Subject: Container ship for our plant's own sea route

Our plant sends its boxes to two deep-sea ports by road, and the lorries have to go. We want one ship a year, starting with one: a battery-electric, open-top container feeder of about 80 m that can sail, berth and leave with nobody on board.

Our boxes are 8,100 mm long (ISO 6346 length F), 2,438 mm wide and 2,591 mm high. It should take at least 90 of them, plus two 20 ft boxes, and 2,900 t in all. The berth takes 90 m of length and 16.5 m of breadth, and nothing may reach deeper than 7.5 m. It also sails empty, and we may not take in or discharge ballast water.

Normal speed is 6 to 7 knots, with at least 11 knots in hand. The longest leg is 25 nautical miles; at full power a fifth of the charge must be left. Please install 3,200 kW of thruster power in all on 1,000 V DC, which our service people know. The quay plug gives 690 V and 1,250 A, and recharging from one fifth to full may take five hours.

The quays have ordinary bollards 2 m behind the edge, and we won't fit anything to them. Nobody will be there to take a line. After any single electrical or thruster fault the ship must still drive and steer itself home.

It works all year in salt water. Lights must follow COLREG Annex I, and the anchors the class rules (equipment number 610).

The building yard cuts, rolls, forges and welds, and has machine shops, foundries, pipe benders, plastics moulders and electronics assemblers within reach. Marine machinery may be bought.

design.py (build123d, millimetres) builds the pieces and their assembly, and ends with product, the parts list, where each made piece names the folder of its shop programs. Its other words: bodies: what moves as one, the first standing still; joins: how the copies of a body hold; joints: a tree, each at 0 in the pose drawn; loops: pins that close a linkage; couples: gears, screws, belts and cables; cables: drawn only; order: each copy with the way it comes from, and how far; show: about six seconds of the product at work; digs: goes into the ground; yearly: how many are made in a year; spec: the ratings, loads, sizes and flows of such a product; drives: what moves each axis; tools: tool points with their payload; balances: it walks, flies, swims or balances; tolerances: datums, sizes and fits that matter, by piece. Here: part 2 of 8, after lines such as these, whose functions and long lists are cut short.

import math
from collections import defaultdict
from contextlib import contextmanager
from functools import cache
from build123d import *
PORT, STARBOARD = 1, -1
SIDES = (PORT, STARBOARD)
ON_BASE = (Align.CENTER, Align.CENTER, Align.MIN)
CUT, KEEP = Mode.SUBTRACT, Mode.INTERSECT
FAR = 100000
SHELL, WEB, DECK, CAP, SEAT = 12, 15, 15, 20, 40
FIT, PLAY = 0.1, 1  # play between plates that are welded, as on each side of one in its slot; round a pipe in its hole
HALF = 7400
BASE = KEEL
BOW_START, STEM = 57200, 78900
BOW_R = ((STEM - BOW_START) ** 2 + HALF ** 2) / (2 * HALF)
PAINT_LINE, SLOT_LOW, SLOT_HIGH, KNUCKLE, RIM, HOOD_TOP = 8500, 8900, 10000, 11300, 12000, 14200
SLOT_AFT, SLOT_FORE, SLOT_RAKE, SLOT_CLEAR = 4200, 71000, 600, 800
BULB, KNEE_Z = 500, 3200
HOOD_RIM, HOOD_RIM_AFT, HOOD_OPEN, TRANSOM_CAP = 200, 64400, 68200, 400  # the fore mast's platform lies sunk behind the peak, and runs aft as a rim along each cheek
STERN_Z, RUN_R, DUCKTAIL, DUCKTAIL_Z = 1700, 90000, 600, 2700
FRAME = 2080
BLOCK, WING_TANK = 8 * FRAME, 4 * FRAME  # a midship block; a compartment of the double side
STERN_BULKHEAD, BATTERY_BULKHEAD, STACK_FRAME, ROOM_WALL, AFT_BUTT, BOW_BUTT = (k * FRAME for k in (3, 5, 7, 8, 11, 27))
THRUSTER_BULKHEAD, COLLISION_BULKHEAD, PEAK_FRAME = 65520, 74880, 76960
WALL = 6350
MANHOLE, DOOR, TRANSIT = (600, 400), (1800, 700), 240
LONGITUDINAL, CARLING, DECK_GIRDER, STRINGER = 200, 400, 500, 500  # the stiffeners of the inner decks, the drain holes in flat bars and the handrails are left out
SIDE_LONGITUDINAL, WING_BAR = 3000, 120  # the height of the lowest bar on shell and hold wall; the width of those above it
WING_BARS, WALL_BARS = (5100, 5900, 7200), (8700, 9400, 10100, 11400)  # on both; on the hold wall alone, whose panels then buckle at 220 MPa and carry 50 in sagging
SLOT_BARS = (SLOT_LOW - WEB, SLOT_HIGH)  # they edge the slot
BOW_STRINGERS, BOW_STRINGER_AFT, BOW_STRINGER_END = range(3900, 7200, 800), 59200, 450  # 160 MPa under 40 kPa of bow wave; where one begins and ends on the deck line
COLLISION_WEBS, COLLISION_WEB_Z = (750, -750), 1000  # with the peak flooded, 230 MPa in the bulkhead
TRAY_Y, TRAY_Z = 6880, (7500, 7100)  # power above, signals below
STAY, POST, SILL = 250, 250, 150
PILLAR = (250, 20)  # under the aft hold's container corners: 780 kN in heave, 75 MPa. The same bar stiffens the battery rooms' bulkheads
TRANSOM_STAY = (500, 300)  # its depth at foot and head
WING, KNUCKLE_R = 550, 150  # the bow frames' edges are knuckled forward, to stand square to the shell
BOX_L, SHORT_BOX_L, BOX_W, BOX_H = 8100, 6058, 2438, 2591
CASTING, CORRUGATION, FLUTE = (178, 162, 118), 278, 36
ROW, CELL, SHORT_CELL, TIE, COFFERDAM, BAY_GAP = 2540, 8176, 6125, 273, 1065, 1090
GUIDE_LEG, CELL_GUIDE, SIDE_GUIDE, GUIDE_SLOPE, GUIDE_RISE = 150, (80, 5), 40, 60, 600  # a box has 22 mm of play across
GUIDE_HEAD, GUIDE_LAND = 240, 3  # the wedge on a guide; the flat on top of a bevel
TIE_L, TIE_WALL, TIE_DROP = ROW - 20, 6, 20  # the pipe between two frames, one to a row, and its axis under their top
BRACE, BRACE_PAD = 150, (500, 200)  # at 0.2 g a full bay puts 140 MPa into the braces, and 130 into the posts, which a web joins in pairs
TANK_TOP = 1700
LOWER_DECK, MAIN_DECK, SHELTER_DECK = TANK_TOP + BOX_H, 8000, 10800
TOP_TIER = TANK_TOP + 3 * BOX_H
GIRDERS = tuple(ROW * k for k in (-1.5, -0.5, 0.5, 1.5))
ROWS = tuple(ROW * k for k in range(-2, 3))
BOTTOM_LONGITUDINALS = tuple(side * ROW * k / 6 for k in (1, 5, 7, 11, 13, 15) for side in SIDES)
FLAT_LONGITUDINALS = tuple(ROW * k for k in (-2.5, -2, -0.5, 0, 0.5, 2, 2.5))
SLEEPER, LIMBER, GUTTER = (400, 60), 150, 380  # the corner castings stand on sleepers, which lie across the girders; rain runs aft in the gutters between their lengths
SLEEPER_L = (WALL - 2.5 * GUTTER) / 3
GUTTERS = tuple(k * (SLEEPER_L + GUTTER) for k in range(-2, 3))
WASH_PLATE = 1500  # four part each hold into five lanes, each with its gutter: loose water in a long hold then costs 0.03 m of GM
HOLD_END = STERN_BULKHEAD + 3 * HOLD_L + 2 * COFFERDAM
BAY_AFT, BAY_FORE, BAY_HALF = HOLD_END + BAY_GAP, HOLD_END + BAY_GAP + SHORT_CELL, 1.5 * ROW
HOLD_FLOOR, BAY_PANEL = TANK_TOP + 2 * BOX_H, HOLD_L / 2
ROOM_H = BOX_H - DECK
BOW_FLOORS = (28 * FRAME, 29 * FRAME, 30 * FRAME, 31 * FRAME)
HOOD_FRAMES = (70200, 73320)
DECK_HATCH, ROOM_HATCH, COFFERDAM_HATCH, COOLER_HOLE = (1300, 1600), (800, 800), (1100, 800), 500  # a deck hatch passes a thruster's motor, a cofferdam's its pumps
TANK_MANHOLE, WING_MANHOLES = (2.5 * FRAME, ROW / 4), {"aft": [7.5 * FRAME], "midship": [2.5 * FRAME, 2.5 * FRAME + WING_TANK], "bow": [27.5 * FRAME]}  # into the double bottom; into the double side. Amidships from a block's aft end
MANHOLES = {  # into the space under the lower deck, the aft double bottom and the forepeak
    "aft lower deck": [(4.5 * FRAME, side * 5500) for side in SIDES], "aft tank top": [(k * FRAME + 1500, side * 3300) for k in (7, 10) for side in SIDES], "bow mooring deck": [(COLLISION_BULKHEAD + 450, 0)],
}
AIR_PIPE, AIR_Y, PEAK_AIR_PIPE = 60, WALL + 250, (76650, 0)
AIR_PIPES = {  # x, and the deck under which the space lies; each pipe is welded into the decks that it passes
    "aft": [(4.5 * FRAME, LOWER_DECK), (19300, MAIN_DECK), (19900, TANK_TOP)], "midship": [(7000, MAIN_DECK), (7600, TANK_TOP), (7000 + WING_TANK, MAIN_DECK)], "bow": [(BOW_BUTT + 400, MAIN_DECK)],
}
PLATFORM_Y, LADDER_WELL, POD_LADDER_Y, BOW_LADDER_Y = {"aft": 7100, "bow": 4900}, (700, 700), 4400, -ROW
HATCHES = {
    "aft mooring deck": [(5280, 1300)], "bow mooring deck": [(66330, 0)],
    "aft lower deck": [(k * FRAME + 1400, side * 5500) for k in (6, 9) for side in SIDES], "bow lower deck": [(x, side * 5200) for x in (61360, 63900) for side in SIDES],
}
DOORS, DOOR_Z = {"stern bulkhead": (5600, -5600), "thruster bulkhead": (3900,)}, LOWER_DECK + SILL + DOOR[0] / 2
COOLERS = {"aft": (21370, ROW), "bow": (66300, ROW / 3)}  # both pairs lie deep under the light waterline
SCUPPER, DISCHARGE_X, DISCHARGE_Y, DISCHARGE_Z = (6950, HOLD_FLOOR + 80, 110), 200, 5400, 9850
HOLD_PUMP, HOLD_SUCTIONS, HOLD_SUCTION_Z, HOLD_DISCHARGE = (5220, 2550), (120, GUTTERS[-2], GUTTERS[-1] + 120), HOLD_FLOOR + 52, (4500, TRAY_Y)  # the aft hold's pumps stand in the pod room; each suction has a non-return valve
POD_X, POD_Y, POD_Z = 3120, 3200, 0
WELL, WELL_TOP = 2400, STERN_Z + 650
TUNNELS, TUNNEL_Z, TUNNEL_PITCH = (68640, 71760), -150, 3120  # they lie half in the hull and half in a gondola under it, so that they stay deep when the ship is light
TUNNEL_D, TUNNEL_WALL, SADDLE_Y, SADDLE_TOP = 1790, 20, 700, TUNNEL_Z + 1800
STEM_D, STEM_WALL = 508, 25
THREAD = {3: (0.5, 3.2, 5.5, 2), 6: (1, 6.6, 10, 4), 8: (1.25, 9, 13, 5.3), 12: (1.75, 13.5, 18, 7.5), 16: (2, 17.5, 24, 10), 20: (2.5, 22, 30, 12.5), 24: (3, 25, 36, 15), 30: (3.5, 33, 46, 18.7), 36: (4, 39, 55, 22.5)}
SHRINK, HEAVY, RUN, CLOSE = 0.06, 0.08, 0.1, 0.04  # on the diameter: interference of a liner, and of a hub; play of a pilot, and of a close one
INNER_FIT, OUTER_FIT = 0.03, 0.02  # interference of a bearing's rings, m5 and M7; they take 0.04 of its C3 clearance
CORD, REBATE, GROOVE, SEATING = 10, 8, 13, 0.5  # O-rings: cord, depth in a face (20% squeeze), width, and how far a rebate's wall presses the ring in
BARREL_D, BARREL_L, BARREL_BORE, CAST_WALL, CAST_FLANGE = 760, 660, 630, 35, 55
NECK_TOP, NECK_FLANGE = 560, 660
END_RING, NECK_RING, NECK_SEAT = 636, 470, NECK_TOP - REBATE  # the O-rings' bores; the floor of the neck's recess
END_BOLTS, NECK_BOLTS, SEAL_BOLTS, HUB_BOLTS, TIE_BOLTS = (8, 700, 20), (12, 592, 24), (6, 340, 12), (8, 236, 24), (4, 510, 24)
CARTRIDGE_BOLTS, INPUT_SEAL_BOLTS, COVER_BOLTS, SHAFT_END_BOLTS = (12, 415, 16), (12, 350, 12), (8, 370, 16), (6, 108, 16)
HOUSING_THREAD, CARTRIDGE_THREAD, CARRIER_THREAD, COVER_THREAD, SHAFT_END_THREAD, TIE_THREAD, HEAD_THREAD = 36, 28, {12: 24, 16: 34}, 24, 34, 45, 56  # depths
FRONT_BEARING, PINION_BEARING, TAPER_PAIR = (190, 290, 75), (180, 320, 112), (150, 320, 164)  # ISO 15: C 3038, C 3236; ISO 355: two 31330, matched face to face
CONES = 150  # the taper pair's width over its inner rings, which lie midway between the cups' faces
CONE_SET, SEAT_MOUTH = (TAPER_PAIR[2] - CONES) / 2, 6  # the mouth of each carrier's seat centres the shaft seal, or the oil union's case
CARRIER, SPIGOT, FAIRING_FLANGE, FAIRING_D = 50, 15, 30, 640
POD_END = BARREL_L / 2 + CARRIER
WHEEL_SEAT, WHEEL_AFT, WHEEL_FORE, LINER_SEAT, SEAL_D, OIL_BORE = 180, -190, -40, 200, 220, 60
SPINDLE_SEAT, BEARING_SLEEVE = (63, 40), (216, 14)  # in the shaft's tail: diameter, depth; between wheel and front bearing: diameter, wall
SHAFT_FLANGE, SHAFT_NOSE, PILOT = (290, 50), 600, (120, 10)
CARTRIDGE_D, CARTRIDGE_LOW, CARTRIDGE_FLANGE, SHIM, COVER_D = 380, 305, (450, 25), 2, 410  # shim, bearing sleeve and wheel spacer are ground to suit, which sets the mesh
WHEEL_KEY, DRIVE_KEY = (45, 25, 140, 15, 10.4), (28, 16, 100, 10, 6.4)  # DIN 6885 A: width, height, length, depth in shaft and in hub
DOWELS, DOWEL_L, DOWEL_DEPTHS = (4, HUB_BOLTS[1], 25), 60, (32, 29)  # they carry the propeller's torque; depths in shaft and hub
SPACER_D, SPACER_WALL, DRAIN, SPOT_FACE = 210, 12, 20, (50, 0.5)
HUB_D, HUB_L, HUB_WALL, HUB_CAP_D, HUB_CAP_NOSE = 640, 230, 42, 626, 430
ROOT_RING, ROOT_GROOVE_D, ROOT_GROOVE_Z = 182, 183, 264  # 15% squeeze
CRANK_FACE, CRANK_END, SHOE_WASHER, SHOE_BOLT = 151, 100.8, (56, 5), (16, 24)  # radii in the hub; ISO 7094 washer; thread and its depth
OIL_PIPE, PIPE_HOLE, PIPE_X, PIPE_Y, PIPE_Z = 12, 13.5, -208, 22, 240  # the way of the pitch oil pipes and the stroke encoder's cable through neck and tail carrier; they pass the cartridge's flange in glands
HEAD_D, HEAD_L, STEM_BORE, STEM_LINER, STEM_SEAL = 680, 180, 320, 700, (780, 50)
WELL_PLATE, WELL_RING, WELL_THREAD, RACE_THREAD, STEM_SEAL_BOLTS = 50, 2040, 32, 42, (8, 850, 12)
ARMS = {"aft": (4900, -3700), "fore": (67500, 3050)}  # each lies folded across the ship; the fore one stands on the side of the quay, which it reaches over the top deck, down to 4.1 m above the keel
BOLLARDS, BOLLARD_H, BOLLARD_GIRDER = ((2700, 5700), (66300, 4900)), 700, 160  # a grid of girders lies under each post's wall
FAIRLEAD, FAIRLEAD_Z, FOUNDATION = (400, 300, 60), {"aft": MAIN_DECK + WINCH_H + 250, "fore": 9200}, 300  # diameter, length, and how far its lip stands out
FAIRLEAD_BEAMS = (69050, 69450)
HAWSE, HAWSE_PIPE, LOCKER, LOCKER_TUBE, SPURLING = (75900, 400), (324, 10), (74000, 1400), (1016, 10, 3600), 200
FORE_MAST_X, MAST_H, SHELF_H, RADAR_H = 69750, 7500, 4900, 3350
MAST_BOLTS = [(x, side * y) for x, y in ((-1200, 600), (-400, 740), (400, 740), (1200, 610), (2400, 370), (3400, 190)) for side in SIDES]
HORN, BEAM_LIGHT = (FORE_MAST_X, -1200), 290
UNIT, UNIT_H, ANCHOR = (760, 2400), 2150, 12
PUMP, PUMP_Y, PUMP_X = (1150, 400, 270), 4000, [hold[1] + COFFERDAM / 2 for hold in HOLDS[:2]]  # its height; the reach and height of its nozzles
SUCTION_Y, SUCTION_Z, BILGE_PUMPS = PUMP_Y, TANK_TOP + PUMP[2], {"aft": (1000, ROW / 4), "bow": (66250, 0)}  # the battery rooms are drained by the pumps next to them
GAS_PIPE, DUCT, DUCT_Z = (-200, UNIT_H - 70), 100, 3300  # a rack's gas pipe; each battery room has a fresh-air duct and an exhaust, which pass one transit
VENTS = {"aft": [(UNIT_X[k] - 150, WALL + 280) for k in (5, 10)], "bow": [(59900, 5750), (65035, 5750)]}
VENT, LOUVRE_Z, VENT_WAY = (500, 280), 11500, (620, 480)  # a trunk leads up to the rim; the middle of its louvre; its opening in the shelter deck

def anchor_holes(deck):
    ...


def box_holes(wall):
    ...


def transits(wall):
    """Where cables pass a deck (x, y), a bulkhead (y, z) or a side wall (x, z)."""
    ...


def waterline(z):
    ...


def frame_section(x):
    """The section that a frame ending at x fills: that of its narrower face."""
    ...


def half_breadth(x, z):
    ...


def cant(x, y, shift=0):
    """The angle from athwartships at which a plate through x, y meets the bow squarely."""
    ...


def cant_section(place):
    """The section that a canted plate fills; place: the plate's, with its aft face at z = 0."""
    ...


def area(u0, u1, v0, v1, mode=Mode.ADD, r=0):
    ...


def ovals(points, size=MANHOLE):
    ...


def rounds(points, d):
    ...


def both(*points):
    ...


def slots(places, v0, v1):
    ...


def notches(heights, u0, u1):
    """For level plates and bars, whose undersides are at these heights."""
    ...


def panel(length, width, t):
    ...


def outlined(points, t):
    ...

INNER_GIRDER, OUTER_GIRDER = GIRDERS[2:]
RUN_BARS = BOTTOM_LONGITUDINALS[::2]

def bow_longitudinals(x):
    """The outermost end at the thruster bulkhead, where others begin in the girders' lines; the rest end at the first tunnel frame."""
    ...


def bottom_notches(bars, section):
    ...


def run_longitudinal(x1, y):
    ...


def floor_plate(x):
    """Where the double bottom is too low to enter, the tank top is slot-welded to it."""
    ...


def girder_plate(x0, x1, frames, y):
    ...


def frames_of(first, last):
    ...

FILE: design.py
def make_floor_8(): return floor_plate(8 * FRAME)
def make_floor_9(): return floor_plate(9 * FRAME)
def make_floor_10(): return floor_plate(10 * FRAME)
def make_floor_28(): return floor_plate(BOW_FLOORS[0])
def make_floor_29(): return floor_plate(BOW_FLOORS[1])
def make_floor_30(): return floor_plate(BOW_FLOORS[2])
def make_floor_31(): return floor_plate(BOW_FLOORS[3])
def make_inner_girder(): return girder_plate(AFT_BUTT, AFT_BUTT + BLOCK, frames_of(12, 19), INNER_GIRDER)
def make_outer_girder(): return girder_plate(AFT_BUTT, AFT_BUTT + BLOCK, frames_of(12, 19), OUTER_GIRDER)
def make_aft_inner_girder(): return girder_plate(BATTERY_BULKHEAD, AFT_BUTT - WEB, frames_of(6, 10), INNER_GIRDER)
def make_aft_outer_girder(): return girder_plate(BATTERY_BULKHEAD, AFT_BUTT - WEB, frames_of(6, 10), OUTER_GIRDER)
def make_bow_inner_girder(): return girder_plate(BOW_BUTT, THRUSTER_BULKHEAD - WEB, BOW_FLOORS, INNER_GIRDER)
def make_bow_outer_girder(): return girder_plate(BOW_BUTT, THRUSTER_BULKHEAD - WEB, BOW_FLOORS, OUTER_GIRDER)
def make_longitudinal(): return panel(BLOCK, LONGITUDINAL, WEB)
def make_bow_longitudinal(): return panel(THRUSTER_BULKHEAD - BOW_BUTT, LONGITUDINAL, WEB)
def make_run_longitudinal_1(): return run_longitudinal(AFT_BUTT - WEB, RUN_BARS[0])
def make_run_longitudinal_2(): return run_longitudinal(AFT_BUTT - WEB, RUN_BARS[1])
def make_run_longitudinal_3(): return run_longitudinal(AFT_BUTT - WEB, RUN_BARS[2])
def make_run_longitudinal_4(): return run_longitudinal(AFT_BUTT - WEB, RUN_BARS[3])
def make_run_longitudinal_5(): return run_longitudinal(AFT_BUTT - WEB, RUN_BARS[4])
def make_run_longitudinal_6(): return run_longitudinal(AFT_BUTT - WEB, RUN_BARS[5])
def make_short_run_longitudinal(): return run_longitudinal(BATTERY_BULKHEAD - WEB, INNER_GIRDER)
def make_wing_bar(): return panel(BLOCK, WING_BAR, WEB)
def make_short_wing_bar(): return panel(HOLD_END - BOW_BUTT, WING_BAR, WEB)


# ---------------------------------------------------------------- stiffening of the pod room and under the deck gear

POD_BAY, POD_BAYS = STERN_BULKHEAD - 2 * WEB - POD_X - WELL / 2, (POD_X - WELL / 2 - WEB, POD_X + WELL / 2 + WEB)  # the end bays' length; the frames' outer faces


def make_flat_longitudinal(): return panel(STERN_BULKHEAD - WEB - SHELL, LONGITUDINAL, WEB)
def make_short_longitudinal(): return panel(POD_BAY, LONGITUDINAL, WEB)
def make_transom_stringer(): return panel(STRINGER, HALF - WEB / 2, WEB)  # on edge, one also carries each platform
def make_pod_room_wall(): return panel(POD_BAY, MAIN_DECK - DECK - STERN_Z - LONGITUDINAL, WEB)
def make_pod_bay_girder(): return panel(POD_BAY, MAIN_DECK - HOLD_FLOOR, CAP)  # under the winches and the arm
def make_bow_deck_girder(): return panel(TUNNEL_PITCH - WEB, DECK_GIRDER, CAP)
def make_bow_bollard_girder(): return panel(BOW_BAY, CARLING, CAP)
def make_bollard_carling(): return panel(2 * BOLLARD_GIRDER - CAP, CARLING, CAP)
def make_transom_stay(): return outlined([(0, 0), (TRANSOM_STAY[0], 0), (TRANSOM_STAY[1], RIM - CAP - MAIN_DECK), (0, RIM - CAP - MAIN_DECK)], CAP)  # a pair carries the winch brake's 113 kN at 50 MPa


OUTER_DECK_GIRDER = ARMS["fore"][1] + FOUNDATION


def fairlead_beam(x):
    """From the outer deck girder to the shell, under a bow fairlead's stand."""
    with BuildPart() as plate:
        with BuildSketch():
            add(frame_section(x))
            area(OUTER_DECK_GIRDER + CAP / 2, HALF, UNDER_MAIN - DECK_GIRDER, UNDER_MAIN, KEEP)
        extrude(amount=CAP, dir=(0, 0, 1))
    return plate.part


def make_fairlead_beam_1(): return fairlead_beam(FAIRLEAD_BEAMS[0])
def make_fairlead_beam_2(): return fairlead_beam(FAIRLEAD_BEAMS[1])


def hatch_holes(deck):
    with Locations(*HATCHES[deck]):
        RectangleRounded(*(ROOM_HATCH if "lower" in deck else DECK_HATCH), 100, mode=CUT)


def manholes(points):
    with Locations(*points):
        SlotOverall(*MANHOLE, mode=CUT)


def door_holes(wall):
    for y in DOORS.get(wall, ()):
        ovals([(y, DOOR_Z)], DOOR)


# ---------------------------------------------------------------- decks

def deck_area(z, x0, x1, t=DECK):
    """The part of the hull that a deck fills: that of its narrower face."""
    add(waterline(z + 3 * FIT if z > KNUCKLE else z - t - 3 * FIT))
    area(x0, x1, -HALF, HALF, KEEP)


def to_thruster_bulkhead():
    """Ends a deck on the bulkhead and its wings."""
    y, angle, _ = knuckle(THRUSTER_BULKHEAD, 0)
    x, corner = THRUSTER_BULKHEAD - WEB, y + (KNUCKLE_R + WEB) * math.tan(math.radians(angle / 2))
    tip = x + (HALF - corner) * math.tan(math.radians(angle))
    Polygon((x, corner), (x, -corner), (tip, -HALF), (FAR, -HALF), (FAR, HALF), (tip, HALF), align=None, mode=CUT)


def margin_plate(x0, x1, where):
    return pierced(panel(x1 - x0, HALF - WALL, DECK), [(x - x0, AIR_Y - WALL) for x, z in AIR_PIPES[where] if z == TANK_TOP], AIR_PIPE + 2 * PLAY)


def make_margin_plate(): return margin_plate(0, BLOCK, "midship")
def make_aft_margin_plate(): return margin_plate(BATTERY_BULKHEAD, AFT_BUTT - WEB, "aft")


def make_tank_top():
    with BuildPart() as plate:
        with BuildSketch():
            area(0, BLOCK, -WALL, WALL)
            manholes([TANK_MANHOLE])
        extrude(amount=DECK)
    return plate.part


def make_aft_tank_top():
    with BuildPart() as plate:
        with BuildSketch():
            area(BATTERY_BULKHEAD, AFT_BUTT - WEB, -WALL, WALL)
            rounds(anchor_holes("aft tank top"), ANCHOR)
            rounds(transits("aft tank top"), TRANSIT)
            manholes(MANHOLES["aft tank top"])
        extrude(amount=DECK)
    return plate.part


def make_bow_tank_top():
    with BuildPart() as plate:
        with BuildSketch():
            deck_area(TANK_TOP, BOW_BUTT, STEM)
            to_thruster_bulkhead()
            rounds(anchor_holes("bow tank top"), ANCHOR)
        extrude(amount=DECK, dir=(0, 0, 1))
    return plate.part


def stringer(x0, x1, frames, where=None):
    """A deck of the double side, slotted into the webs; it passes a man and the air pipes, and aft the battery rooms' ducts or their trunks."""
    with BuildPart() as plate:
        with BuildSketch():
            area(x0, x1, WALL + SHELL, HALF)
            slots([x - WEB / 2 for x in frames], TRAY_Y, HALF + 1)
            if where:
                manholes([(x, TRAY_Y) for x in WING_MANHOLES[where]])
                rounds([(x, AIR_Y) for x, _ in AIR_PIPES[where]], AIR_PIPE + 2 * PLAY)
            if where == "aft":
                rounds(VENTS["aft"], TRANSIT)
            elif not where:
                with Locations(*[(x, y + (VENT_WAY[1] - VENT[1]) / 2 - 20) for x, y in VENTS["aft"]]):
                    RectangleRounded(*VENT_WAY, 60, mode=CUT)
        extrude(amount=DECK)
    return plate.part


def make_side_deck(): return stringer(0, BLOCK, frames_of(1, 8), "midship")
def make_aft_shelter_deck(): return stringer(STERN_BULKHEAD, AFT_BUTT, frames_of(4, 11))
def make_aft_side_deck(): return stringer(STERN_BULKHEAD, AFT_BUTT, frames_of(4, 11), "aft")
def make_hold_floor(): return panel(BAY_PANEL, 2 * WALL, DECK)


def make_aft_lower_deck():
    with BuildPart() as plate:
        with BuildSketch():
            area(STERN_BULKHEAD, BATTERY_BULKHEAD, -WALL - SHELL, WALL + SHELL)
            area(BATTERY_BULKHEAD, AFT_BUTT - WEB, -WALL, WALL)
            rounds(anchor_holes("aft lower deck"), ANCHOR)
            rounds(transits("aft lower deck"), TRANSIT)
            hatch_holes("aft lower deck")
            manholes(MANHOLES["aft lower deck"])
        extrude(amount=DECK)
    return plate.part


def make_aft_mooring_deck():
    with BuildPart() as plate:
        with BuildSketch():
            area(SHELL, STERN_BULKHEAD - WEB, -HALF, HALF)
            rounds(transits("aft mooring deck"), TRANSIT)
            hatch_holes("aft mooring deck")
        extrude(amount=DECK)
    return plate.part


def bow_deck(z, name):
    with BuildPart() as plate:
        with BuildSketch():
            deck_area(z, BOW_BUTT, STEM)
            area(0, HOLD_END + WEB, -WALL - SHELL, WALL + SHELL, CUT)
            rounds(transits(name), TRANSIT)
            hatch_holes(name)
            manholes([(x, side * TRAY_Y) for x in WING_MANHOLES["bow"] for side in SIDES])
            if z == MAIN_DECK:
                rounds([(x, side * y) for x, y in VENTS["bow"] for side in SIDES], TRANSIT)
                rounds([PEAK_AIR_PIPE, *[(x, side * AIR_Y) for x, _ in AIR_PIPES["bow"] for side in SIDES]], AIR_PIPE + 2 * PLAY)
                manholes(MANHOLES[name])
                for (x, y), d in ((HAWSE, HAWSE_PIPE[0] - 2 * HAWSE_PIPE[1]), (LOCKER, SPURLING)):
                    rounds([(x, side * y) for side in SIDES], d)
            else:
                to_thruster_bulkhead()
                rounds(anchor_holes(name), ANCHOR)
        extrude(amount=DECK, dir=(0, 0, 1))
    return plate.part


def make_bow_lower_deck(): return bow_deck(LOWER_DECK, "bow lower deck")
def make_bow_mooring_deck(): return bow_deck(MAIN_DECK, "bow mooring deck")


def make_bow_top_deck():
    with BuildPart() as plate:
        with BuildSketch():
            deck_area(RIM, BOW_BUTT, BAY_FORE + 100, CAP)
            area(0, HOLD_END, -WALL, WALL, CUT)
            area(BAY_AFT, BAY_FORE, -BAY_HALF, BAY_HALF, CUT)
            rounds([(x, side * y) for x, y in VENTS["bow"] for side in SIDES], TRANSIT)
        extrude(amount=CAP, dir=(0, 0, 1))
    return plate.part


def make_hood_top():
    with BuildPart() as plate:
        with BuildSketch():
            deck_area(HOOD_TOP, HOOD_RIM_AFT, STEM)
            inner = [(x, half_breadth(x, HOOD_TOP) - HOOD_RIM) for x in (HOOD_RIM_AFT - CAP, (HOOD_RIM_AFT + HOOD_OPEN) / 2, HOOD_OPEN)]
            with BuildLine():
                for side in SIDES:
                    ThreePointArc(*[(x, side * y) for x, y in inner])
                for x, y in inner[::2]:
                    Line((x, -y), (x, y))
            make_face(mode=CUT)
            rounds([(FORE_MAST_X + x, y) for x, y in MAST_BOLTS], 20)
            rounds([(FORE_MAST_X, 0)], TRANSIT)
            rounds([HORN], 60)
        extrude(amount=CAP, dir=(0, 0, 1))
    return plate.part


# ---------------------------------------------------------------- webs, frames and bulkheads

def side_passages(z0):
    """Manholes, and the way of the cable trays."""
    ovals([(TRAY_Y, sum(TRAY_Z) / 2)], (TRAY_Z[0] - TRAY_Z[1] + TRANSIT, TRANSIT))
    if z0 < UNDER_LOWER:
        ovals([(TRAY_Y - 100, 2400)])
    ovals([(TRAY_Y - 100, LOWER_DECK + 1150)], (DOOR[0], 500))


def walkway(side):
    with BuildSketch(mode=Mode.PRIVATE) as cut:
        low, high = SLOT_BARS[0], SLOT_BARS[1] + WEB + FIT
        points = [(WALL + POST, MAIN_DECK + SILL), (HALF - STAY, MAIN_DECK + SILL), (HALF - WING_BAR, low), (HALF + 1, low), (HALF + 1, high), (HALF - WING_BAR, high), (HALF - STAY, SHELTER_DECK - 250), (WALL + POST, SHELTER_DECK - 250)]
        Polygon(*[(side * y, z) for y, z in points[::-side]], align=None)
    add(cut.sketch, mode=CUT)


def web_plate(z0, decks, tight=False):
    """It is notched for the decks and bars that pass it; in a tight one the notches are welded shut."""
    with BuildPart() as plate:
        with BuildSketch():
            add(frame_section(AFT_BUTT))
            area(WALL + SHELL, HALF, z0, RIM - CAP, KEEP)
            if tight:
                rounds([(TRAY_Y, z) for z in TRAY_Z], TRANSIT)
            elif decks:
                side_passages(z0)
            walkway(PORT)
            if decks:
                notches([z - DECK for z in decks], WALL, TRAY_Y)
                notches(WALL_BARS, WALL, WALL + SHELL + WING_BAR)
                for heights, width in ((WING_BARS, WING_BAR), ([SIDE_LONGITUDINAL], LONGITUDINAL)):
                    notches(heights, WALL, WALL + SHELL + width)
                    notches(heights, HALF - width, HALF + 1)
        extrude(amount=WEB, dir=(0, 0, 1))
    return plate.part


def make_side_web(): return web_plate(TANK_TOP, (LOWER_DECK, MAIN_DECK, SHELTER_DECK))
def make_side_tight_web(): return web_plate(TANK_TOP, (LOWER_DECK, MAIN_DECK, SHELTER_DECK), True)  # one ends each compartment
def make_short_side_web(): return web_plate(UNDER_LOWER, (LOWER_DECK, MAIN_DECK, SHELTER_DECK))
def make_bulwark_web(): return web_plate(MAIN_DECK, ())


def make_stern_tight_web():
    """Closes the double side's aft end."""
    with BuildPart() as plate:
        with BuildSketch():
            add(frame_section(AFT_BUTT))
            area(WALL + SHELL, HALF, UNDER_LOWER, RIM - CAP, KEEP)
            walkway(PORT)
        extrude(amount=WEB, dir=(0, 0, 1))
    return plate.part


def make_stern_bulkhead():
    with BuildPart() as plate:
        with BuildSketch():
            area(-HALF, HALF, STERN_Z, LOWER_DECK - DECK)
            area(-WALL - SHELL, WALL + SHELL, STERN_Z, RIM - CAP)
            rounds(transits("stern bulkhead"), TRANSIT)
            rounds(both(*[(y, HOLD_SUCTION_Z) for y in HOLD_SUCTIONS]), DUCT + 2 * PLAY)  # the suction pipes are welded in
            rounds(box_holes("stern bulkhead"), 12)
            door_holes("stern bulkhead")
        extrude(amount=WEB)
    return plate.part


def make_midship_bulkhead():
    with BuildPart() as plate:
        with BuildSketch():
            add(frame_section(AFT_BUTT - FIT))
            area(-HALF, HALF, 0, TANK_TOP, KEEP)
            area(-WALL - SHELL, WALL + SHELL, TANK_TOP, RIM - CAP)
            rounds(transits("midship bulkhead"), TRANSIT)
        extrude(amount=WEB, dir=(0, 0, 1))
    return plate.part


def frame_plate(x, z1, opening=None, bars=(), side_bars=False, limbers=()):
    """A transverse plate of the stern; opening: the half breadth, foot and head of its cut-out. The notches for the longitudinals are welded shut."""
    with BuildPart() as plate:
        with BuildSketch():
            add(frame_section(x))
            area(-HALF, HALF, 0, z1, KEEP)
            bottom_notches(bars, frame_section(x))
            if limbers:
                ovals([(y, STERN_Z) for y in limbers], (LIMBER, LIMBER - 50))
            if side_bars:
                for side in SIDES:
                    notches([SIDE_LONGITUDINAL], side * (HALF - LONGITUDINAL), side * (HALF + 1))
            if opening:
                area(-opening[0], opening[0], *opening[1:], CUT, 400)
        extrude(amount=WEB, dir=(0, 0, 1))
    return plate.part


UNDER_LOWER, UNDER_MAIN = LOWER_DECK - DECK, MAIN_DECK - DECK


def make_pod_room_frame(): return frame_plate(POD_X, UNDER_MAIN, (HALF - 500, WELL_TOP, UNDER_MAIN - 400), FLAT_LONGITUDINALS, limbers=[side * ROW * k / 4 for k in (1, 2.5, 7.5, 9, 10.8) for side in SIDES])
def make_deep_floor_4(): return frame_plate(4 * FRAME, UNDER_LOWER, (1200, 2000, 3800), BOTTOM_LONGITUDINALS + GIRDERS, True)
def make_battery_bulkhead(): return frame_plate(BATTERY_BULKHEAD, UNDER_LOWER, bars=BOTTOM_LONGITUDINALS, side_bars=True)


def knuckle(x, z0, wing=WING):
    """Where the knuckle of a bow frame that starts at z0 begins, its angle, and the wing's place in the frame."""
    y = round(half_breadth(x, max(z0, KNEE_Z)) - wing, -1)
    angle = math.floor(10 * cant(x, y + KNUCKLE_R, BULB if z0 < KNEE_Z else 0)) / 10
    return y, angle, Pos(y, 0, WEB + KNUCKLE_R) * Rot(0, -angle, 0) * Pos(Z=-WEB - KNUCKLE_R)


def bow_frame(x, z0, z1, opening=None, name=None, slot=False):
    """A flat middle with a wing to each side; opening: the foot and head of its cut-out. In the hood the wings begin over the slot."""
    in_hood = z0 == MAIN_DECK
    y, angle, place = knuckle(x, SLOT_LOW, SLOT_CLEAR) if in_hood else knuckle(x, z0, min(WING, half_breadth(x, KNEE_Z) / 2))
    with BuildSketch() as wing:
        add(cant_section(across(x) * place))
        if z0 == 0:  # on the rising bottom its aft face is the narrower
            add(cant_section(across(x) * place * Pos(Z=-WEB)), mode=KEEP)
        area(0, HALF, SLOT_HIGH if in_hood else z0, z1, KEEP)
        for z in BOW_STRINGERS:
            if z0 < z < z1:  # in a bulkhead the notch is welded shut
                edge = (cant_section(across(x) * place) & Edge.make_line((0, z, 0), (FAR, z, 0))).bounding_box().max.X
                notches([z + FIT], edge - LONGITUDINAL - 10, HALF)
    root = wing.edges().sort_by(Axis.X)[0].bounding_box()
    with BuildPart() as plate:
        extrude(place * wing.sketch, amount=WEB, dir=heading(place))
        with BuildSketch(Plane((y, 0, 0), x_dir=(0, 1, 0), z_dir=(1, 0, 0))):
            area(root.min.Y, root.max.Y, 0, WEB)
        revolve(axis=Axis((y, 0, WEB + KNUCKLE_R), (0, -1, 0)), revolution_arc=angle)
        mirror(about=Plane.YZ)
        with BuildSketch():
            add(frame_section(x))
            area(-y, y, z0, z1, KEEP)
            if opening:
                post = 500 if in_hood else 100
                area(post - y, y - post, *opening, CUT, min(400, y - post - 1))
            if name:
                rounds(transits(name), TRANSIT)
                rounds(box_holes(name), 12)
                door_holes(name)
            if z0 == 0:
                bottom_notches(bow_longitudinals(x), frame_section(x))
            if x in TUNNEL_FRAMES and not in_hood:
                ovals([(0, BASE)], (LIMBER, LIMBER - 50))
            if slot:
                slots([0], (z0 + z1) / 2, z1 + 1)
                rounds(transits("bow battery wall"), TRANSIT)
        extrude(amount=WEB, dir=(0, 0, 1))
    return plate.part


TUNNEL_FRAMES = (TUNNELS[0] - TUNNEL_PITCH / 2, TUNNELS[0] + TUNNEL_PITCH / 2, TUNNELS[1] + TUNNEL_PITCH / 2)
RING, ROOM, ARCH = (LOWER_DECK + 200, UNDER_MAIN - 400), (SADDLE_TOP + 500, UNDER_MAIN - 500), (MAIN_DECK + SILL, RIM)


def make_bow_battery_wall(): return bow_frame(BOW_FLOORS[2], TANK_TOP, UNDER_LOWER, slot=True)
def make_bow_frame_29(): return bow_frame(BOW_FLOORS[1], LOWER_DECK, UNDER_MAIN, RING)
def make_bow_frame_30(): return bow_frame(BOW_FLOORS[2], LOWER_DECK, UNDER_MAIN, RING)
def make_thruster_bulkhead(): return bow_frame(THRUSTER_BULKHEAD, 0, UNDER_MAIN, name="thruster bulkhead")
def make_collision_bulkhead(): return bow_frame(COLLISION_BULKHEAD, 0, UNDER_MAIN)
def make_peak_frame(): return bow_frame(PEAK_FRAME, 0, UNDER_MAIN, (4000, 7200))
def make_tunnel_frame_1(): return bow_frame(TUNNEL_FRAMES[0], 0, UNDER_MAIN, (LOWER_DECK, ROOM[1]))
def make_tunnel_frame_2(): return bow_frame(TUNNEL_FRAMES[1], 0, UNDER_MAIN, ROOM)
def make_tunnel_frame_3(): return bow_frame(TUNNEL_FRAMES[2], 0, UNDER_MAIN, ROOM)
def make_hood_arch_1(): return bow_frame(HOOD_FRAMES[0], MAIN_DECK, HOOD_TOP - CAP, ARCH)
def make_hood_arch_2(): return bow_frame(HOOD_FRAMES[1], MAIN_DECK, HOOD_TOP - CAP, ARCH)


def make_bow_stringer():
    """A flat bar cut to the deck line; each lies as far aft as the flare does at its height."""
    with BuildPart() as bar:
        with BuildSketch():
            with Locations((BOW_START - 3 * FIT, HALF - BOW_R - FIT)):
                Circle(BOW_R)
                Circle(BOW_R - LONGITUDINAL, mode=CUT)
            area(BOW_STRINGER_AFT, STEM, BOW_STRINGER_END, HALF, KEEP)
        extrude(amount=WEB)
    return bar.part


def wing_bulkhead(z0, z1):
    """Closes the double side's fore end."""
    with BuildPart() as plate:
        with BuildSketch():
            add(frame_section(HOLD_END + WEB))
            area(WALL + SHELL, HALF, z0, z1, KEEP)
            if z0 < TRAY_Z[0] < z1:
                rounds([(TRAY_Y, z) for z in TRAY_Z], TRANSIT)
        extrude(amount=WEB, dir=(0, 0, 1))
    return plate.part


def make_lower_wing_bulkhead(): return wing_bulkhead(TANK_TOP, UNDER_LOWER)
def make_upper_wing_bulkhead(): return wing_bulkhead(LOWER_DECK, UNDER_MAIN)
def make_hold_pillar(): return panel(PILLAR[0], ROOM_H, PILLAR[1])
def make_upper_stiffener(): return panel(LONGITUDINAL, UNDER_MAIN - LOWER_DECK, WEB)
def make_collision_web(): return panel(STRINGER, UNDER_MAIN - COLLISION_WEB_Z, CAP)


def platform(length, y0, y1, ladder_y, holes=()):
    """A floor at the height of the doors, with a ladder well."""
    with BuildPart() as plate:
        with BuildSketch():
            area(0, length, y0, y1)
            with Locations((length / 2, ladder_y)):
                RectangleRounded(*LADDER_WELL, 100, mode=CUT)
            for at in holes:
                rounds([at], TRANSIT)
        extrude(amount=DECK)
    return plate.part


BOW_BAY = TUNNEL_FRAMES[0] - WEB - THRUSTER_BULKHEAD


def make_pod_room_platform(): return platform(POD_BAY, WEB / 2, PLATFORM_Y["aft"], POD_LADDER_Y)
def make_thruster_room_platform(): return platform(BOW_BAY, -PLATFORM_Y["bow"], PLATFORM_Y["bow"], BOW_LADDER_Y, [(COOLERS["bow"][0] - THRUSTER_BULKHEAD, side * COOLERS["bow"][1]) for side in SIDES])


def bay_web_place(x, side=PORT):
    """Canted as a whole, from the bay's wall."""
    angle = math.floor(10 * cant(x, BAY_HALF)) / 10
    return Pos(x, side * (BAY_HALF + SHELL), 0) * Rot(0, 0, -side * angle) * across(0, side=side)


def bay_web(x):
    """Stands back from the slot, so that this stays open from end to end."""
    with BuildPart() as plate:
        with BuildSketch():
            add(cant_section(bay_web_place(x)))
            area(0, HALF, MAIN_DECK, RIM - CAP, KEEP)
            edge = round(half_breadth(x, SLOT_LOW) - SLOT_CLEAR - BAY_HALF, -1)
            area(edge, HALF, MAIN_DECK - 1, SLOT_HIGH, CUT)
            ovals([(edge / 2, MAIN_DECK + 1150)], DOOR)
        extrude(amount=WEB, dir=(0, 0, 1))
    return plate.part


def make_bay_web_29(): return bay_web(BOW_FLOORS[1])

def make_bay_web_30(): return bay_web(BOW_FLOORS[2])


def room_frame(*openings):
    """Half of a ring frame that carries the deck over a battery or switchboard room."""
    with BuildPart() as plate:
        with BuildSketch():
            area(WEB / 2, WALL, 0, ROOM_H)
            for y0, y1 in openings:
                area(y0, y1, SILL, ROOM_H - 300, CUT, 250)
        extrude(amount=WEB)
    return plate.part


def make_room_frame(): return room_frame((300, 3000), (3400, WALL - 300))
def make_stack_frame(): return room_frame((OUTER_GIRDER + 140, WALL - 300))  # under the containers' ends, with pillars on both faces
def make_room_wall(): return pierced(panel(WALL - WEB / 2, ROOM_H, WEB), [(SUCTION_Y - WEB / 2, SUCTION_Z - TANK_TOP)], TRANSIT)
def make_battery_centre_wall(): return panel(AFT_BUTT - WEB - BATTERY_BULKHEAD, ROOM_H, WEB)


def make_switchboard_centre_wall():
    with BuildPart() as plate:
        with BuildSketch():
            area(0, AFT_BUTT - WEB - STERN_BULKHEAD, 0, ROOM_H)
            rounds([(x - STERN_BULKHEAD, z - LOWER_DECK) for x, z in transits("centre wall")], TRANSIT)
        extrude(amount=WEB)
    return plate.part


def make_bow_centre_wall():
    with BuildPart() as plate:
        with BuildSketch():
            area(HOLD_END + WEB, THRUSTER_BULKHEAD - WEB, TANK_TOP, UNDER_LOWER)
            slots([BOW_FLOORS[2] - WEB / 2], 0, (TANK_TOP + UNDER_LOWER) / 2)
        extrude(amount=WEB)
    return plate.part


# ---------------------------------------------------------------- holds

WALL_H = RIM - CAP - TANK_TOP


def make_bow_hold_wall(): return panel(HOLD_END + WEB - BOW_BUTT, WALL_H, SHELL)
def make_aft_well_wall(): return panel(STERN_BULKHEAD - WEB - SHELL, RIM - CAP - MAIN_DECK, SHELL)
def make_bay_side_wall(): return panel(BAY_FORE - BAY_AFT, RIM - CAP - MAIN_DECK, SHELL)
def make_bay_floor(): return panel(BAY_FORE - BAY_AFT, 2 * BAY_HALF, DECK)


def cofferdam_plate(length, t, flat_):
    with BuildPart() as plate:
        with BuildSketch():
            Rectangle(length, 2 * WALL)
            RectangleRounded(*COFFERDAM_HATCH[::-1], 100, mode=CUT)
            if flat_:
                rounds([(x, side * y) for x, y in ((0, PUMP_Y), (DISCHARGE_X, DISCHARGE_Y)) for side in SIDES], TRANSIT)
        extrude(amount=t)
    return plate.part


def make_cross_deck(): return cofferdam_plate(COFFERDAM, CAP, False)
def make_cofferdam_flat(): return cofferdam_plate(COFFERDAM - 2 * WEB, DECK, True)
def make_sleeper(): return panel(SLEEPER[0], SLEEPER_L, SLEEPER[1])


def pierced(plate, points, d):
    with BuildPart() as wall:
        add(plate)
        pegs(points, d, 0, SEAT, CUT)
    return wall.part


def pump_transits():
    """x, from a block's aft end, and z of the holes in the hold wall beside a cofferdam: for the pumps' discharge, and for the forward pumps' cable. Those that a block doesn't use are blanked."""
    aft_pump, fore_pump = ((x - AFT_BUTT) % BLOCK for x in PUMP_X)
    return [(aft_pump + DISCHARGE_X, DISCHARGE_Z), (fore_pump + DISCHARGE_X, DISCHARGE_Z), (fore_pump, TRAY_Z[0])]


def make_hold_wall(): return pierced(panel(BLOCK, WALL_H, SHELL), [(x, z - TANK_TOP) for x, z in pump_transits()], TRANSIT)


def limbers(y, z):
    """Over the gutters of a floor at z, about a middle at y."""
    with Locations(*[(y + gutter, z) for gutter in GUTTERS]):
        SlotOverall(GUTTER, 2 * LIMBER, mode=CUT)


def make_hold_bulkhead():
    """Each lane of a hold drains aft into the cofferdam, through a non-return flap. At a hold's fore end it stands turned over, and its notches vent the space ahead."""
    with BuildPart() as wall:
        with BuildSketch():
            area(0, 2 * WALL, 0, WALL_H)
            limbers(WALL, 0)
        extrude(amount=WEB)
    return wall.part


def cell_brace(tiers):
    """It stands between two rows of containers, and its two stays hold the guides' heads fore and aft. Its foot is a wash plate."""
    end, head, foot = CELL / 2 - WEB - GUIDE_LEG, SLEEPER[1] + (tiers - 1) * BOX_H, WASH_PLATE
    with BuildPart() as plate:
        with BuildSketch():
            area(0, end, 0, foot)
            area(end - BRACE, end, head - BRACE_PAD[0], head + BRACE_PAD[1])
            with Locations((end / 2, (foot + head) / 2)):
                Rectangle(math.hypot(end, head - foot), BRACE, rotation=math.degrees(math.atan2(head - foot, end)))
            area(0, end, 0, FAR, KEEP)
            area(CELL / 2 - SLEEPER[0] - PLAY, CELL / 2, 0, SLEEPER[1] + PLAY, CUT)
            mirror(about=Plane.YZ)
        extrude(amount=WEB, dir=(0, 0, 1))
    return plate.part


def make_tall_cell_brace(): return cell_brace(4)
def make_short_cell_brace(): return cell_brace(2)


def make_bay_end_wall():
    with BuildPart() as plate:
        with BuildSketch():
            area(-BAY_HALF - SHELL, BAY_HALF + SHELL, MAIN_DECK, RIM - CAP)
            rounds(box_holes("bay end wall"), 12)
            rounds([(0, TOP_TIER + SLEEPER[1] + LIMBER / 2 + 5)], LIMBER)
        extrude(amount=WEB)
    return plate.part


def make_aft_hold_wall():
    with BuildPart() as plate:
        with BuildSketch():
            area(STERN_BULKHEAD, AFT_BUTT - WEB, LOWER_DECK, RIM - CAP)
            area(BATTERY_BULKHEAD, AFT_BUTT - WEB, TANK_TOP, LOWER_DECK)
            rounds(transits("aft hold wall"), TRANSIT)
            rounds([SCUPPER[:2]], SCUPPER[2] + 2 * FIT)
        extrude(amount=SHELL)
    return plate.part


TALL_GUIDE, SHORT_GUIDE = 3 * BOX_H + GUIDE_RISE, BOX_H + GUIDE_RISE


def guide_frame(height, bevelled=True):
    """Posts and rungs in one plate, which the ends of five rows of containers slide down; its top is bevelled toward the cell."""
    with BuildPart() as frame:
        with BuildSketch():
            area(-WALL, WALL, 0, height)
            limbers(0, -SLEEPER[1])
            for y in ROWS:
                for z in range(0, height - BOX_H, BOX_H):
                    area(y - ROW / 2 + POST, y + ROW / 2 - POST, z + 300, z + BOX_H - 100, CUT, 40)
        extrude(amount=WEB)
        if bevelled:
            with BuildSketch(Plane.YZ):
                Polygon((height, GUIDE_LAND), (height, WEB), (height - WEB + GUIDE_LAND, WEB), align=None)
            extrude(amount=WALL, both=True, mode=CUT)
    return frame.part


def make_post_web(): return panel(TIE, SHORT_GUIDE - TIE, WEB)
def make_guide_tie(): return pipe(TIE, TIE_WALL, TIE_L)  # it joins two frames back to back, and its round top leads a box into either cell


UPPER_GUIDE = SHORT_GUIDE - GUIDE_HEAD


def guide_bar(upper, width, wall=0):
    """It stands between two rows of ISO 668 containers, or beside the outer one, where its top slopes toward the cell."""
    with BuildPart() as guide:
        with BuildSketch():
            if wall:
                RectangleRounded(GUIDE_LEG, width, 2 * wall)
                RectangleRounded(GUIDE_LEG - 2 * wall, width - 2 * wall, wall, mode=CUT)
            else:
                Rectangle(GUIDE_LEG, width)
        extrude(amount=(UPPER_GUIDE if wall else SHORT_GUIDE) if upper else TALL_GUIDE - SHORT_GUIDE)
        if upper and not wall:
            split(bisect_by=Plane.XY.offset(UPPER_GUIDE).rotated((GUIDE_SLOPE, 0, 0)), keep=Keep.BOTTOM)
    return guide.part


def make_guide_head(): return outlined([(-CELL_GUIDE[0] / 2, 0), (CELL_GUIDE[0] / 2, 0), (2 * GUIDE_LAND, GUIDE_HEAD), (-2 * GUIDE_LAND, GUIDE_HEAD)], GUIDE_LEG)  # it gathers a box from 45 mm to either side
def make_tall_guide_frame(): return guide_frame(TALL_GUIDE)
def make_short_guide_frame(): return guide_frame(SHORT_GUIDE)
def make_lower_cell_guide(): return guide_bar(False, *CELL_GUIDE)
def make_upper_cell_guide(): return guide_bar(True, *CELL_GUIDE)
def make_lower_side_guide(): return guide_bar(False, SIDE_GUIDE)
def make_upper_side_guide(): return guide_bar(True, SIDE_GUIDE)


def container(length):
    """Its doors are at -x."""
    cl, cw, ch = CASTING
    with BuildPart() as box:
        with BuildSketch() as plan:
            Rectangle(length, BOX_W)
            chamfer(plan.vertices(), 15)
        extrude(amount=BOX_H)
        with Locations((0, 0, 0), (0, 0, BOX_H)):  # the corner castings stand proud
            Box(length - 2 * cl, BOX_W, 24, mode=CUT)
            Box(length, BOX_W - 2 * cw, 24, mode=CUT)
        with BuildSketch(Plane.XY.offset(160)):
            with GridLocations(2 * CORRUGATION, BOX_W, length // (2 * CORRUGATION), 2):
                Rectangle(CORRUGATION, 2 * FLUTE)
        extrude(amount=BOX_H - 160 - ch, mode=CUT)
        with BuildSketch(Plane.YZ.offset(-length / 2)):  # doors between their locking bars
            with Locations(*both((190, BOX_H / 2), (580, BOX_H / 2), (930, BOX_H / 2))):
                Rectangle(290, BOX_H - 2 * ch - 60)
        extrude(amount=50, mode=CUT)
    return box.part


def make_container(): return container(BOX_L)
def make_short_container(): return container(SHORT_BOX_L)


# ---------------------------------------------------------------- features of round pieces; their axis is z

def profile(*points):
    with BuildSketch(Plane.XZ) as section:
        Polygon(*points, align=None)
    return section.sketch


def stepped(*steps_, bore=0):
    """A profile from (diameter, from, to) steps."""
    return profile((bore / 2, steps_[0][1]), *[(d / 2, z) for d, z0, z1 in steps_ for z in (z0, z1)], (bore / 2, steps_[-1][2]))


def circle(ring):
    count, across_ = ring[:2]
    return [(across_ / 2 * math.cos(a), across_ / 2 * math.sin(a)) for a in (math.tau * (k + 0.5) / count for k in range(count))]


def pegs(points, d, z0, z1, mode=Mode.ADD, plane=Plane.XY):
    with Locations(*[plane.location * Pos(x, y, min(z0, z1)) for x, y in points]):
        Cylinder(d / 2, abs(z1 - z0), align=ON_BASE, mode=mode)


def clear(ring, z0, z1):
    pegs(circle(ring), THREAD[ring[2]][1], z0, z1, CUT)


def tapped(ring, z0, z1, blind=False, plane=Plane.XY):
    d, pitch = ring[2], THREAD[ring[2]][0]
    pegs(circle(ring), d, z0, z1, CUT, plane)
    if blind:
        pegs(circle(ring), d - pitch, z1, z1 + math.copysign(2 * pitch, z1 - z0), CUT, plane)


def threads(points, d, z0, z1, male=False, pitch=None):
    return [{"male": male, "d": d, "pitch": pitch or THREAD[d][0], "from": [x, y, z0], "to": [x, y, z1]} for x, y in points]


CENTRE = [(0, 0)]


def disc(d, t, bore=0, plain=(), threaded=(), extra=()):
    """A round plate with rings of clearance holes and tapped holes."""
    with BuildPart() as plate:
        with BuildSketch():
            Circle(d / 2)
            for points, size in [(CENTRE, bore)] * bool(bore) + [(circle(r), THREAD[r[2]][1]) for r in plain] + [(circle(r), r[2]) for r in threaded] + list(extra):
                rounds(points, size)
        extrude(amount=t)
    return plate.part


def pipe(d, wall, length):
    with BuildPart() as tube:
        with BuildSketch():
            Circle(d / 2)
            Circle(d / 2 - wall, mode=CUT)
        extrude(amount=length)
    return tube.part


@cache
def bolt(d, length):
    """ISO 4017."""
    with BuildPart() as part:
        with BuildSketch():
            RegularPolygon(THREAD[d][2] / 2, 6, major_radius=False)
        extrude(amount=THREAD[d][3])
        pegs(CENTRE, d, -length, 0)
    return part.part


@cache
def screw(d, length):
    """ISO 4762."""
    with BuildPart() as part:
        revolve(stepped((d, -length, 0), ({3: 5.5, 6: 10}.get(d, 1.5 * d), 0, d)), Axis.Z)
        with BuildSketch(Plane.XY.offset(d)):
            RegularPolygon(0.42 * d, 6, major_radius=False)
        extrude(amount=-0.55 * d, mode=CUT)
    return part.part


def o_ring(bore):
    """The cord is drawn eight-sided."""
    with BuildPart() as ring:
        with BuildSketch(Plane.XZ):
            with Locations(((bore + CORD) / 2, 0)):
                RegularPolygon(CORD / 2, 8, major_radius=False, rotation=22.5)
        revolve(axis=Axis.Z)
    return ring.part


def key(size):
    with BuildPart() as bar:
        with BuildSketch():
            SlotOverall(size[2], size[0])
        extrude(amount=size[1])
    return bar.part


def key_seat(size, d, z, angle=0):
    """Where a key lies on a shaft along z."""
    return Rot(0, 0, angle) * Plane((d / 2 - size[3], 0, z), x_dir=(0, 0, 1), z_dir=(1, 0, 0)).location


def hub_keyway(size, d, z0, z1, angle=0):
    with Locations(Rot(0, 0, angle) * Pos(0, 0, z0)):
        Box(d / 2 + size[4], size[0], z1 - z0, align=(Align.MIN, Align.CENTER, Align.MIN), mode=CUT)


def make_end_o_ring(): return o_ring(END_RING)
def make_neck_o_ring(): return o_ring(NECK_RING)
def make_blade_o_ring(): return o_ring(ROOT_RING)
def make_well_o_ring(): return o_ring(WELL_RING)
def make_liner_o_ring(): return o_ring(HEAD_D)
def make_wheel_key(): return key(WHEEL_KEY)
def make_coupling_key(): return key(DRIVE_KEY)
def make_shoe_washer(): return disc(*SHOE_WASHER, THREAD[SHOE_BOLT[0]][1])
def make_drain_plug(): return bolt(DRAIN, 25)
def make_pipe_hole_plug(): return disc(PIPE_HOLE + HEAVY, 15)


def make_bore_plug():
    with BuildPart() as plug:
        pegs(CENTRE, SPINDLE_SEAT[0] + HEAVY, 0, 20)
        pegs(CENTRE, SPINDLE_SEAT[0] - 6, 0, 17, CUT)
    return plug.part


def make_hub_dowel():
    with BuildPart() as dowel:
        pegs(CENTRE, DOWELS[2], 0, DOWEL_L)
        chamfer(dowel.edges().filter_by(GeomType.CIRCLE), 2.5)
    return dowel.part


def bearing_ring(size, inner):
    bore, outer, width = size
    race = (bore + outer) / 2
    return pipe(race - 0.1, (race - 0.1 - bore) / 2, width) if inner else pipe(outer, (outer - race) / 2, width)


def make_front_bearing_inner(): return bearing_ring(FRONT_BEARING, True)
def make_front_bearing_outer(): return bearing_ring(FRONT_BEARING, False)
def make_thrust_bearing_inner(): return bearing_ring((*TAPER_PAIR[:2], CONES), True)
def make_thrust_bearing_outer(): return bearing_ring(TAPER_PAIR, False)
def make_pinion_bearing_inner(): return bearing_ring(PINION_BEARING, True)
def make_pinion_bearing_outer(): return bearing_ring(PINION_BEARING, False)


# ---------------------------------------------------------------- gear pod. stock: the piece as it is cast

END_REBATE, NECK_REBATE, CARTRIDGE_SEAT = END_RING / 2 + CORD - SEATING, NECK_RING / 2 + CORD - SEATING, PINION_BEARING[1] - OUTER_FIT
DRAIN_FACE = SPOT_FACE[1] - BARREL_D / 2


def housing_outside(stock=0):
    with BuildPart() as body:
        pegs(CENTRE, BARREL_D, -BARREL_L / 2 - stock, BARREL_L / 2 + stock, plane=Plane.YZ)
        revolve(profile((0, 0), (STEM_D / 2, 0), (STEM_D / 2, NECK_TOP - CAST_FLANGE - 20), (STEM_D / 2 + 20, NECK_TOP - CAST_FLANGE), (NECK_FLANGE / 2 - 5, NECK_TOP - CAST_FLANGE + 5), (NECK_FLANGE / 2 - 5, NECK_TOP + stock), (0, NECK_TOP + stock)), Axis.Z)
    return body.part


def housing_room(stock=0):
    with BuildPart() as room:
        with BuildSketch() as section:
            Rectangle(BARREL_L - 2 * CAST_FLANGE, BARREL_D - 2 * CAST_WALL)
            chamfer(section.vertices(), 15)
            Rectangle(BARREL_L + 20, BARREL_BORE - 2 * stock)
            for end in SIDES:
                area(end * (BARREL_L / 2 - REBATE + stock), end * (BARREL_L / 2 + 10), stock - END_REBATE, END_REBATE - stock)
            split(bisect_by=Plane.XZ)
        revolve(axis=Axis.X)
        revolve(profile((0, 0), (STEM_D / 2 - CAST_WALL, 0), (STEM_D / 2 - CAST_WALL, NECK_TOP - CAST_FLANGE - 20), (STEM_D / 2 - CAST_WALL - 20, NECK_TOP - CAST_FLANGE),
                        (CARTRIDGE_D / 2 - stock, NECK_TOP - CAST_FLANGE), (CARTRIDGE_D / 2 - stock, NECK_SEAT + stock), (NECK_REBATE - stock, NECK_SEAT + stock), (NECK_REBATE - stock, NECK_TOP + 10), (0, NECK_TOP + 10)), Axis.Z)
    return room.part


NECK_PIPES, TAIL_PIPES = ([(x, k * PIPE_Y) for k in (1, 0, -1)] for x in (PIPE_X, PIPE_Z))


def make_gear_housing():
    with BuildPart() as housing:
        add(housing_outside())
        add(housing_room(), mode=CUT)
        for end in SIDES:
            tapped(END_BOLTS, end * BARREL_L / 2, end * (BARREL_L / 2 - HOUSING_THREAD), True, Plane.YZ)
        tapped(NECK_BOLTS, NECK_TOP, NECK_TOP - HOUSING_THREAD, True)
        tapped(CARTRIDGE_BOLTS, NECK_SEAT, NECK_SEAT - CARTRIDGE_THREAD, True)
        pegs(NECK_PIPES, PIPE_HOLE, NECK_TOP - CAST_FLANGE - 20, NECK_TOP, CUT)
        with Locations((0, 0, DRAIN_FACE)):
            Box(SPOT_FACE[0], SPOT_FACE[0], 2, align=(Align.CENTER, Align.CENTER, Align.MAX), mode=CUT)
        pegs(CENTRE, DRAIN, DRAIN_FACE, DRAIN_FACE + CAST_WALL + 1, CUT)
    return housing.part


def bearing_seat(bearing):
    """Diameter and floor of a carrier's seat."""
    return bearing[1] - OUTER_FIT, CARRIER - SEAT_MOUTH - bearing[2]


def carrier_body(bearing, bolts, stock=0):
    (seat_d, floor), spigot = bearing_seat(bearing), (BARREL_BORE - RUN) / 2 + stock
    seat = seat_d / 2 - stock
    with BuildPart() as carrier:
        revolve(profile((seat, CARRIER + stock), (seat, floor + stock), (seat - 15, floor + stock), (seat - 15, floor - 22), (seat + 36, floor - 22), (seat + 48, -2), (seat + 60, 10),
                        (spigot - 45, 10), (spigot - 35, -SPIGOT), (spigot - stock / 2 - 1, -SPIGOT), (spigot - stock / 2, 1 - SPIGOT), (spigot, -stock), (BARREL_D / 2 - 1, -stock), (BARREL_D / 2, CARRIER + stock)), Axis.Z)
        if not stock:
            clear(END_BOLTS, 0, CARRIER)
            tapped(bolts, CARRIER, CARRIER - CARRIER_THREAD[bolts[2]], True)
    return carrier.part


def make_bearing_carrier(): return carrier_body(FRONT_BEARING, SEAL_BOLTS)


TAIL_HOLES = [*TAIL_PIPES, (-PIPE_Z, 0)]  # the lowest lets the tail cap's oil drain


def make_tail_carrier():
    with BuildPart() as carrier:
        add(carrier_body(TAPER_PAIR, COVER_BOLTS))
        pegs(TAIL_HOLES, PIPE_HOLE, 0, CARRIER, CUT)
    return carrier.part


def dome(flange_d, d, length, bolts, stock, open_end=False, sealed=False):
    """A thin cast cover on a bolting flange."""
    r, wall = d / 2, 16
    with BuildPart() as cover:
        with BuildSketch(Plane.XZ):
            with BuildLine():
                mouth = [(END_REBATE - stock, -stock), (END_REBATE - stock, REBATE - stock), (r - wall + 2, REBATE - stock)] if sealed else [(r - wall + 2, -stock)]
                foot = [(r, FAIRING_FLANGE + 8), (r + 8, FAIRING_FLANGE), (flange_d / 2 - 1, FAIRING_FLANGE), (flange_d / 2, -stock), *mouth, (r - wall, FAIRING_FLANGE + 8)]
                Polyline(*foot)
                if open_end:
                    Polyline(foot[0], (r - 5, length), (r - wall - 5, length), foot[-1])
                else:
                    nose, tip, lean = 50, 10, math.radians(24)
                    for start, radius in ((foot[0], nose), (foot[-1], nose - tip)):
                        arc = CenterArc((0, length - nose), radius, math.degrees(lean), 90 - math.degrees(lean))
                        Line(start, arc @ 0)
                    Line((0, length), (0, length - tip))
            make_face()
        revolve(axis=Axis.Z)
        if not stock:
            clear(bolts, 0, FAIRING_FLANGE)
    return cover.part


def make_tail_cap(stock=0): return dome(BARREL_D, FAIRING_D, 640, END_BOLTS, stock, sealed=True)
def make_rope_guard(stock=0): return dome(BARREL_D, FAIRING_D, SHAFT_NOSE - POD_END - 8, END_BOLTS, stock, True)
def make_hub_cap(stock=0): return dome(HUB_CAP_D, HUB_CAP_NOSE, 440, TIE_BOLTS, stock)


SHOULDER, TAIL_CONES = POD_END - SEAT_MOUTH, CONE_SET + SEAT_MOUTH - POD_END
FRONT_SEAT, SPACER_AFT, SHAFT_TAIL = SHOULDER - FRONT_BEARING[2], TAIL_CONES + CONES, TAIL_CONES + 1  # the tail is short, so that the end plate clamps cones, spacer, wheel, sleeve and front bearing on the shoulder
WHEEL_KEYS = [key_seat(WHEEL_KEY, WHEEL_SEAT, (WHEEL_AFT + WHEEL_FORE) / 2, angle) for angle in (0, 180)]
